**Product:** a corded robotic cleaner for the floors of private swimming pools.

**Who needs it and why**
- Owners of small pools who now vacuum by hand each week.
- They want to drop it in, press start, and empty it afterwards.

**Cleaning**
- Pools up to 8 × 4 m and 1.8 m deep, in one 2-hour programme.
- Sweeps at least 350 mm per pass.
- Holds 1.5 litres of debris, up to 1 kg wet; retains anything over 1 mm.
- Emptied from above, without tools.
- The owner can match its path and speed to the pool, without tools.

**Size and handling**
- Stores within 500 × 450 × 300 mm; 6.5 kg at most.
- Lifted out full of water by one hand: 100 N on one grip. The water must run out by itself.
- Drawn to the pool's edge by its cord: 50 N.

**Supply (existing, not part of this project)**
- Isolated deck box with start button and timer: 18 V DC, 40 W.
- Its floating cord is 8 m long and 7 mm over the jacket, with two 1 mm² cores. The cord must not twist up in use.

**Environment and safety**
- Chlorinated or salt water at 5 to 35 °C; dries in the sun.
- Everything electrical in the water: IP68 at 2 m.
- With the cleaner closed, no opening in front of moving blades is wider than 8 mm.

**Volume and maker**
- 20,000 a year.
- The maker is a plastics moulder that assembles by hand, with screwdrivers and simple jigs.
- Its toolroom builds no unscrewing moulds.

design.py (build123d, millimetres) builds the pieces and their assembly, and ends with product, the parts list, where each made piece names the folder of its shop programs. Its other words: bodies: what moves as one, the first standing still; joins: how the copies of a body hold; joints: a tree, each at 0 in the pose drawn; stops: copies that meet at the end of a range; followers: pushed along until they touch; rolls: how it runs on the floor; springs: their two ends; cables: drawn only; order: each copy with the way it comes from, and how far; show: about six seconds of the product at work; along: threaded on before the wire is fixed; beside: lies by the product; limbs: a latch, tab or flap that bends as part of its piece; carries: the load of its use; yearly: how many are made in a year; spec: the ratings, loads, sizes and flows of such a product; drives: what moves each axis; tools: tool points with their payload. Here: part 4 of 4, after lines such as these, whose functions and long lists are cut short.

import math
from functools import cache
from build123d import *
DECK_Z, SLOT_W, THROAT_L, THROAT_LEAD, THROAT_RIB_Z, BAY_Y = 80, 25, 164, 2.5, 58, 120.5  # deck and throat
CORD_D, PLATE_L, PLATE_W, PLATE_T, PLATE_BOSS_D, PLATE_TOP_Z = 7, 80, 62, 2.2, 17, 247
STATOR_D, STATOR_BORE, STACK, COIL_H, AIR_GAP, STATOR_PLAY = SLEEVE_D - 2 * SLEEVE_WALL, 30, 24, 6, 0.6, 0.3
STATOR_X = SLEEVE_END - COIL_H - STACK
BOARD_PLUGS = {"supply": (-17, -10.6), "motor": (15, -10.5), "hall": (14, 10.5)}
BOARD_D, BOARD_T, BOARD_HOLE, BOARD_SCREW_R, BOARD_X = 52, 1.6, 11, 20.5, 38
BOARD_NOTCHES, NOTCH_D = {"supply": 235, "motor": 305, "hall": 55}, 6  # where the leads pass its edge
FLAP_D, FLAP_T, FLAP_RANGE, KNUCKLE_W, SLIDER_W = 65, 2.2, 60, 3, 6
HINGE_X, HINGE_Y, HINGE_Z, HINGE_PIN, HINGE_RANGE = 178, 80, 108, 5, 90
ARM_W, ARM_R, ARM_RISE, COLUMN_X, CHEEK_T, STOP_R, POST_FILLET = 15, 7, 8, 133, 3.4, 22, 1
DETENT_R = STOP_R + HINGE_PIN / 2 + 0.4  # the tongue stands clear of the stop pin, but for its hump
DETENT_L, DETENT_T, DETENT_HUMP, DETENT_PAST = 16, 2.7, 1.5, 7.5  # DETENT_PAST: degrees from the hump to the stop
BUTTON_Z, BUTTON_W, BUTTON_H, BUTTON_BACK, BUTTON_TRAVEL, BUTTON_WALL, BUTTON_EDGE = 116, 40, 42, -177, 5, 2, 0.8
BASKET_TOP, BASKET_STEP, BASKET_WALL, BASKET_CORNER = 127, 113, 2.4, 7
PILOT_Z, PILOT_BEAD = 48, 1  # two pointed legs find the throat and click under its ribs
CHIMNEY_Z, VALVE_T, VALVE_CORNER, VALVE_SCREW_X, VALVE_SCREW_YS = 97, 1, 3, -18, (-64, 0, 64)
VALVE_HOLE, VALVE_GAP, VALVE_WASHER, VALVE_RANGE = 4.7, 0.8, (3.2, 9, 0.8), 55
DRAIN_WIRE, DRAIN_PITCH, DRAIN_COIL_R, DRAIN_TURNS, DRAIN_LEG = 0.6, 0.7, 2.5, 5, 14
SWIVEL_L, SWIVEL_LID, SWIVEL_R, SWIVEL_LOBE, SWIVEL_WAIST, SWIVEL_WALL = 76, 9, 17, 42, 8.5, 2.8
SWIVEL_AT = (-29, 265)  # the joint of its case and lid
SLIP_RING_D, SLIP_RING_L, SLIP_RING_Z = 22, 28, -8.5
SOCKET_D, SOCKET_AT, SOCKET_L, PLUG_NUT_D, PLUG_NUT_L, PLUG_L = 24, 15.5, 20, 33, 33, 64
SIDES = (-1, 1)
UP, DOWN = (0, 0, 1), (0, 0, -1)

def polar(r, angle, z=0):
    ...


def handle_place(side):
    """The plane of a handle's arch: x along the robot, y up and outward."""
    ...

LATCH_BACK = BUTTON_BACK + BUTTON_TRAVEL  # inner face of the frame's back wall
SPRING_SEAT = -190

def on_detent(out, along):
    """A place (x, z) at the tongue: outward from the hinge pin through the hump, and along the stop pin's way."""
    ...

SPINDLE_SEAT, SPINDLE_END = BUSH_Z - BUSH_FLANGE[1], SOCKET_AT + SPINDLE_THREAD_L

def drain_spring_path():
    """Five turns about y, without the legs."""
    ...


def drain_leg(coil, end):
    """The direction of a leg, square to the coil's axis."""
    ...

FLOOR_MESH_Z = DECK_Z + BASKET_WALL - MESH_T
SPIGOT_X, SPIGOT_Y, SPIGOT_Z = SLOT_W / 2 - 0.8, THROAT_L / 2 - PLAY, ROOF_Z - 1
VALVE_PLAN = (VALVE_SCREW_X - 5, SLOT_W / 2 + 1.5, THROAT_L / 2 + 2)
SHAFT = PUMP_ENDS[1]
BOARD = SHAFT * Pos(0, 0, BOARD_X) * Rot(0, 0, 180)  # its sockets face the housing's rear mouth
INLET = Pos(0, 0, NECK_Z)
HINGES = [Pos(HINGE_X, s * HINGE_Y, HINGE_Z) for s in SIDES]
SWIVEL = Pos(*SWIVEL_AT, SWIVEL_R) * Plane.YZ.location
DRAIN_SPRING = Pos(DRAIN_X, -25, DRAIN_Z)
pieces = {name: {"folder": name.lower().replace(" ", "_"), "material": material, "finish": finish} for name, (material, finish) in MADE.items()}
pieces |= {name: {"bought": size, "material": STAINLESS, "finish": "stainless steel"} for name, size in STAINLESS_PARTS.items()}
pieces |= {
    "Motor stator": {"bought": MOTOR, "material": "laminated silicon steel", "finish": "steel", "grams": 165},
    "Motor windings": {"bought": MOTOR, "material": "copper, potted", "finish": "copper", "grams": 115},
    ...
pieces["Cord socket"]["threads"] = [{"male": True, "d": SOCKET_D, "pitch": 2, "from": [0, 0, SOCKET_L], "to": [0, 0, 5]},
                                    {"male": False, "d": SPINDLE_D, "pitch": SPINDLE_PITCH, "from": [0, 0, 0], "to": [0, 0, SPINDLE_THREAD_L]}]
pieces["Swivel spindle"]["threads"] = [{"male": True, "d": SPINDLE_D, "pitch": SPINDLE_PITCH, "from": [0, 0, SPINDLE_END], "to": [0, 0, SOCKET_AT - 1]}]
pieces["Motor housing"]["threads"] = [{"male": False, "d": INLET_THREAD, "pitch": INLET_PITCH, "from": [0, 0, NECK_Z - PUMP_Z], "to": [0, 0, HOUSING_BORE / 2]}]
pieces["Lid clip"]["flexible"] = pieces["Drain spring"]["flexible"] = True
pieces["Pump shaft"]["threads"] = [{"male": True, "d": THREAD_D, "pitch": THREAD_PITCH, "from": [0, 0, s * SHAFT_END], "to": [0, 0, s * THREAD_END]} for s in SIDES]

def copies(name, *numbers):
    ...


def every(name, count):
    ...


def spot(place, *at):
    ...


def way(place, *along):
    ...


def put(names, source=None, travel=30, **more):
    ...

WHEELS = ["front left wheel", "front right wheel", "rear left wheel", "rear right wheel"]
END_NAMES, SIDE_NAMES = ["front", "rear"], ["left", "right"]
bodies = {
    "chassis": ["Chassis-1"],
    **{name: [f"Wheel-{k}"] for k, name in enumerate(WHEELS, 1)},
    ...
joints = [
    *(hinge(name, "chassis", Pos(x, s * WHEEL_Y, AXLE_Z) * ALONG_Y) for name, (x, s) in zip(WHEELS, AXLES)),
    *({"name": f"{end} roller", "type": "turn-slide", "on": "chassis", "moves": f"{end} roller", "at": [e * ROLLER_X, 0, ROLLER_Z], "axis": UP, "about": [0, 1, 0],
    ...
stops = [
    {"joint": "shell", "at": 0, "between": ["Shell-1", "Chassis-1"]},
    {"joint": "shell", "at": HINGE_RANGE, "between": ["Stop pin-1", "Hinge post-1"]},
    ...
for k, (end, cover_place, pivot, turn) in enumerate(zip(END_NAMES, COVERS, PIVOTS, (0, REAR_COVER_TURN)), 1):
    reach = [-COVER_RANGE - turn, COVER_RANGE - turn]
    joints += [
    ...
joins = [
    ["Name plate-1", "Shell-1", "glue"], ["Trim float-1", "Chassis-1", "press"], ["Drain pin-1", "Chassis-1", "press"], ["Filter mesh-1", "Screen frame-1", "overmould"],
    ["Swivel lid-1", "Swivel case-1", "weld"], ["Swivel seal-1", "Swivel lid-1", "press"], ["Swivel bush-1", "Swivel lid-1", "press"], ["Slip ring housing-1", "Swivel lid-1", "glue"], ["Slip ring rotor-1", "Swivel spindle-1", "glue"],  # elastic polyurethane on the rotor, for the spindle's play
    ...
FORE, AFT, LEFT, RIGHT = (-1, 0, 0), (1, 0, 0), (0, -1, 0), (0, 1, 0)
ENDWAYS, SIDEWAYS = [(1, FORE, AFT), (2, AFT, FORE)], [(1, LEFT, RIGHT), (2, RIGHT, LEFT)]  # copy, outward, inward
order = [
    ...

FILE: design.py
    {"group": "top", "steps": [
        put("Shell-1"), put("Name plate-1", FORE),
        *(step for k, s in enumerate(SIDES, 1) for step in (put(f"@handle {k}", way(handle_place(s), 0, 1, 0), 40), put(copies("Handle screw", 2 * k - 1, 2 * k), way(handle_place(s), 0, -1, 0)))),
        put("@latch", path=[[40, 0, 0], [0, 0, -80]]), put(every("Latch screw", 2), DOWN),
        put(every("Hinge bracket", 2), path=[[-20, 0, 0], [0, 0, -80]]), put(every("Bracket screw", 4), DOWN), *(put(f"@post {k}", path=[[-40, 0, 0], [0, 0, -60]]) for k in (1, 2)),
        *(put([f"Hinge pin-{k}", f"Stop pin-{k}"], inward) for k, _, inward in SIDEWAYS),
        put("@pump", DOWN, 170), put("Cord plate-1", UP), put(every("Hanger screw", 2), UP), put(every("Screw cap", 2), UP),
        *(step for k, outward, _ in ENDWAYS for step in (put(f"Outlet liner-{k}", outward, 140), put(copies("Liner screw", 3 * k - 2, 3 * k - 1, 3 * k), outward, 110), put(f"@outlet {k}", outward, 120)))]},
    *({"group": f"roller {k}", "steps": [put(f"Roller tube-{k}"), put(f"Roller cap-{2 * k - 1}", LEFT), put(f"Roller cap-{2 * k}", RIGHT), put(f"Roller retainer-{2 * k - 1}", LEFT), put(f"Roller retainer-{2 * k}", RIGHT)]} for k in (1, 2)),
    *({"group": f"wing {k}", "steps": [put(f"Suction wing-{k}"), put(f"Wing wheel-{k}", DOWN), put(f"Wing pin-{k}", outward)]} for k, outward, _ in SIDEWAYS),
    {"group": "float case", "steps": [put("Swivel case-1"), put("Cord ferrule-1", AFT, 90), put("Cord potting-1", in_place="poured")]},
    {"group": "swivel", "steps": [  # the socket is tightened to 0.3 N m while the spindle's head lies open
        put("Swivel lid-1"), put("Swivel seal-1", AFT), put("Swivel bush-1", FORE), put("Swivel spindle-1", FORE, 60), put("Spindle O-ring-1", AFT), put("Cord socket-1", AFT),
        put(["Slip ring housing-1", "Slip ring rotor-1"], FORE, 50), put("@float case", FORE, 50), put("Cord plug-1", AFT), put("Plug nut-1", AFT, 90)]},
    {"group": "screen", "steps": [put("Filter mesh-1"), put("Screen frame-1", UP)]},
    {"group": "basket", "steps": [put("Basket-1"), put(every("Floor mesh", 2), UP, 60), put("Inlet flap-1", UP, 40), put(every("Inlet flap washer", 3), UP, 40), put(every("Inlet flap screw", 3), UP, 45), put("@screen", UP), put(every("Lid clip", 4), UP)]},
    {"group": "base", "steps": [
        put("Chassis-1"), put(every("Weep mesh", 5), DOWN), put("Latch keeper-1", UP, 60), put("Keeper screw-1", UP, 50),
        put("Drain flap-1", DOWN), put("Drain spring-1", DOWN), put("Drain pin-1", LEFT, 90), put("@roller 1", DOWN, 70), put("@roller 2", DOWN, 70),
        *(step for k, outward, _ in SIDEWAYS for step in (
            put(copies("Wheel", k, k + 2), outward), put(copies("Wheel shim", k, k + 2), outward, 40), put(copies("Axle", k, k + 2), outward, 60), put(copies("Axle screw", k, k + 2), outward, 60))),
        put("Trim float-1", UP, 60), put("@basket", UP, 100)]},
    put("@top"), put("@base", DOWN, 120, aside={name: [BUTTON_TRAVEL, 0, 0] for name in bodies["latch"]}), put(every("Post screw", 2), DOWN, 50),
    put("@wing 1", DOWN, 40), put("@wing 2", DOWN, 40), put(every("Wing screw", 2), DOWN, 40), put("Pump plug-1", UP), put("Pump plug nut-1", UP), put("@swivel", UP),
]

spring_coil = drain_spring_path().moved(DRAIN_SPRING)
detent_root = on_detent(DETENT_R + DETENT_T / 2, -DETENT_L)
valve_root = VALVE_SCREW_X + VALVE_WASHER[1] / 2 + 0.5
pilot_y = SPIGOT_Y - BASKET_WALL / 2
limbs = [
    *({"name": f"{side} detent", "of": f"Hinge post-{k}", "box": [[-31, -ARM_W / 2, -20], [-15, ARM_W / 2, -ARM_R - 0.2]], "at": spot(place, detent_root[0], 0, detent_root[1]), "axis": [0, 1, 0], "range": [0, 6.5]}
      for k, (side, place) in enumerate(zip(SIDE_NAMES, HINGES), 1)),
    *({"name": f"{side} basket pilot", "of": "Basket-1", "at": [0, s * pilot_y, SPIGOT_Z], "axis": [-s, 0, 0], "range": [0, 3],
       "box": [[-SLOT_W / 2, s * pilot_y - 3, PILOT_Z - FLOOR_MESH_Z - 1], [SLOT_W / 2, s * pilot_y + 3, SPIGOT_Z - FLOOR_MESH_Z - 0.5]]} for side, s in zip(SIDE_NAMES, SIDES)),
    {"name": "inlet flap", "of": "Inlet flap-1", "box": [[valve_root, -VALVE_PLAN[2] - 1, -1], [VALVE_PLAN[1] + 1, VALVE_PLAN[2] + 1, VALVE_T + 1]],
     "at": [valve_root, 0, CHIMNEY_Z + VALVE_T], "axis": [0, -1, 0], "range": [0, VALVE_RANGE]},  # the intake lifts it
]


def lead(d, colour, *points):
    return {"d": d, "finish": f"{colour} plastic", "through": [list(p) for p in points]}


def into_board(name, offset=0, spread=0):
    """A lead's way through the board's notch, and back into its plug."""
    (u, v), angle = BOARD_PLUGS[name], BOARD_NOTCHES[name]
    notch = BOARD * Pos(*polar(BOARD_D / 2 - 0.4, angle + spread))
    return [("shell", spot(notch, 0, 0, -8), AFT), ("shell", spot(notch, 0, 0, 8), AFT), ("shell", spot(BOARD, u, v + offset, BOARD_T + 9), FORE), ("shell", spot(BOARD, u, v + offset, BOARD_T + 1), FORE)]


motor_end = STATOR_X + STACK + COIL_H
cables = [
    lead(CORD_D, "light grey", ("shell", [0, 0, PLATE_TOP_Z], UP), ("shell", [0, 0, PLATE_TOP_Z + 2], UP), ("shell", [-4, 50, PLATE_TOP_Z + 28], RIGHT), ("shell", [-4, 125, 252], (0, 0.7, -0.7)),
         ("chassis", [70, 235, 110], (0.6, 0.3, -0.74)), ("chassis", [125, SWIVEL_AT[1], 50], DOWN), ("swivel", spot(SWIVEL, 0, 0, SOCKET_AT + SOCKET_L + PLUG_L), FORE)),
    lead(CORD_D, "light grey", ("chassis", spot(SWIVEL, 0, 0, SLIP_RING_Z - SLIP_RING_L), FORE), ("chassis", spot(SWIVEL, 0, 0, -SWIVEL_L - 60), FORE)),  # on to the supply box
    *(lead(1.6, colour, ("swivel", spot(SWIVEL, 0.85 * s, 0, SLIP_RING_Z), AFT), ("swivel", spot(SWIVEL, 0.85 * s, 0, SPINDLE_END + 1.2), AFT)) for s, colour in zip(SIDES, ("black", "red"))),
    *(lead(1.7, colour, ("shell", spot(INLET, 0, 1.8 * s, -8), DOWN), *into_board("supply", 2 * s, -2.2 * s)) for s, colour in zip(SIDES, ("black", "red"))),
    *(lead(1.3, colour, ("shell", spot(SHAFT, *polar(20, BOARD_NOTCHES["motor"] - 180 + 5 * k, motor_end)), AFT), *into_board("motor", 2.5 * k, 3.2 * k)) for k, colour in ((-1, "yellow"), (0, "green"), (1, "blue"))),
    lead(1, "white", ("shell", spot(SHAFT, *polar(20, BOARD_NOTCHES["hall"] - 180, motor_end + 1.2)), AFT), *into_board("hall")),  # a ribbon
]

product = {
    "name": "Jet-driven robotic pool cleaner",
    "yearly": 20000,
    "pieces": pieces,
    "bodies": bodies,
    "joins": joins,
    "joints": joints,
    "stops": stops,
    # At 2700 rpm the working propeller, the one behind its shut flap and the four seals ask about 0.10 N m.
    "drives": [{"joint": "pump", "by": ["Motor stator-1", "Motor rotor-1"], "rated": 0.11, "peak": 0.11, "speed": 2700 * 6}],
    # No wheel is driven: the jet pushes the robot with about 3 N.
    "rolls": {"along": [1, 0, 0], "wheels": [*([name, f"Wheel-{k}"] for k, name in enumerate(WHEELS, 1)), *([f"{end} roller.turn", f"Roller tube-{k}"] for k, end in enumerate(END_NAMES, 1)),
                                             *([f"{side} wing wheel", f"Wing wheel-{k}"] for k, side in enumerate(SIDE_NAMES, 1))]},
    "springs": [
        {"copy": "Latch spring-1", "from": ["latch", [SPRING_SEAT, 0, BUTTON_Z]], "to": ["shell", [LATCH_BACK, 0, BUTTON_Z]]},
        {"copy": "Drain spring-1", "from": ["drain flap", list(spring_coil @ 0 - drain_leg(spring_coil, 0) * DRAIN_LEG)], "to": ["chassis", list(spring_coil @ 1 + drain_leg(spring_coil, 1) * DRAIN_LEG)]},
    ],
    "beside": ["Swivel case-1", "Swivel lid-1"],
    "limbs": limbs,
    "followers": [{"joint": limb["name"], "between": [limb["name"], other], "toward": -1} for limb, other in zip(limbs, ["Stop pin-1", "Stop pin-2", "Chassis-1", "Chassis-1"])],
    "tools": [{"on": "Basket-1", "at": [0, 0, BASKET_STEP], "payload_kg": 1}],  # wet leaves, insects and grit
    "carries": [{"on": ["Basket-1"], "newtons": 30}],  # with the water, until that has drained
    # Rails: 18 V DC, 2.2 A (the controller holds the start to this too) from the isolating supply box on the deck, which is not part of the robot,
    #   through long cord, slip ring, plug, robot cord (2 x 1 mm2) and the pump's connector to J1 (10 A) and the 4 A fuse; 5 V, 30 mA from the board's regulator.
    # Motor: bridge of six 30 V MOSFETs, J2 (3 A), three leads of 0.34 mm2. It has no brake.
    # Sensors: three Hall sensors, J3, one five-core lead to the controller; a shunt tells it of a jam or of running dry, and its own temperature sensor stops the motor at 80 C.
    # Stop: the supply box's button and timer cut the 18 V rail, and with it the drive.
    "cables": cables,
    "order": order,
    "show": [  # the propellers are right-handed: turning backward about +x, they blow out at the rear
        {"move": {"rear flap": FLAP_RANGE, "pump": -360}, "seconds": 0.5},
        {"move": {"roll": -250, "pump": -1800}, "seconds": 1.5, "steady": True},
        {"move": {"rear flap": 0, "front flap": FLAP_RANGE, "front cover": 25, "pump": -1440}, "seconds": 0.6},
        {"move": {"roll": 0, "pump": 0}, "seconds": 1.5, "steady": True},
        {"move": {"front flap": 0, "latch": BUTTON_TRAVEL}, "seconds": 0.4},
        {"move": {"shell": HINGE_RANGE}, "seconds": 1.2},
        {"move": {"basket": 70}, "seconds": 0.8},
    ],
    "spec": {"grams": 5500, "volts": 18, "watts": 40, "ip": 68,  # IP68: motor housing and swivel; the body floods
             "loads": [{"on": "Handle half-1", "newtons": 100, "way": UP}, {"in": "Motor housing-1", "bar": 0.2}]},  # lifted full of water; 2 m deep
}
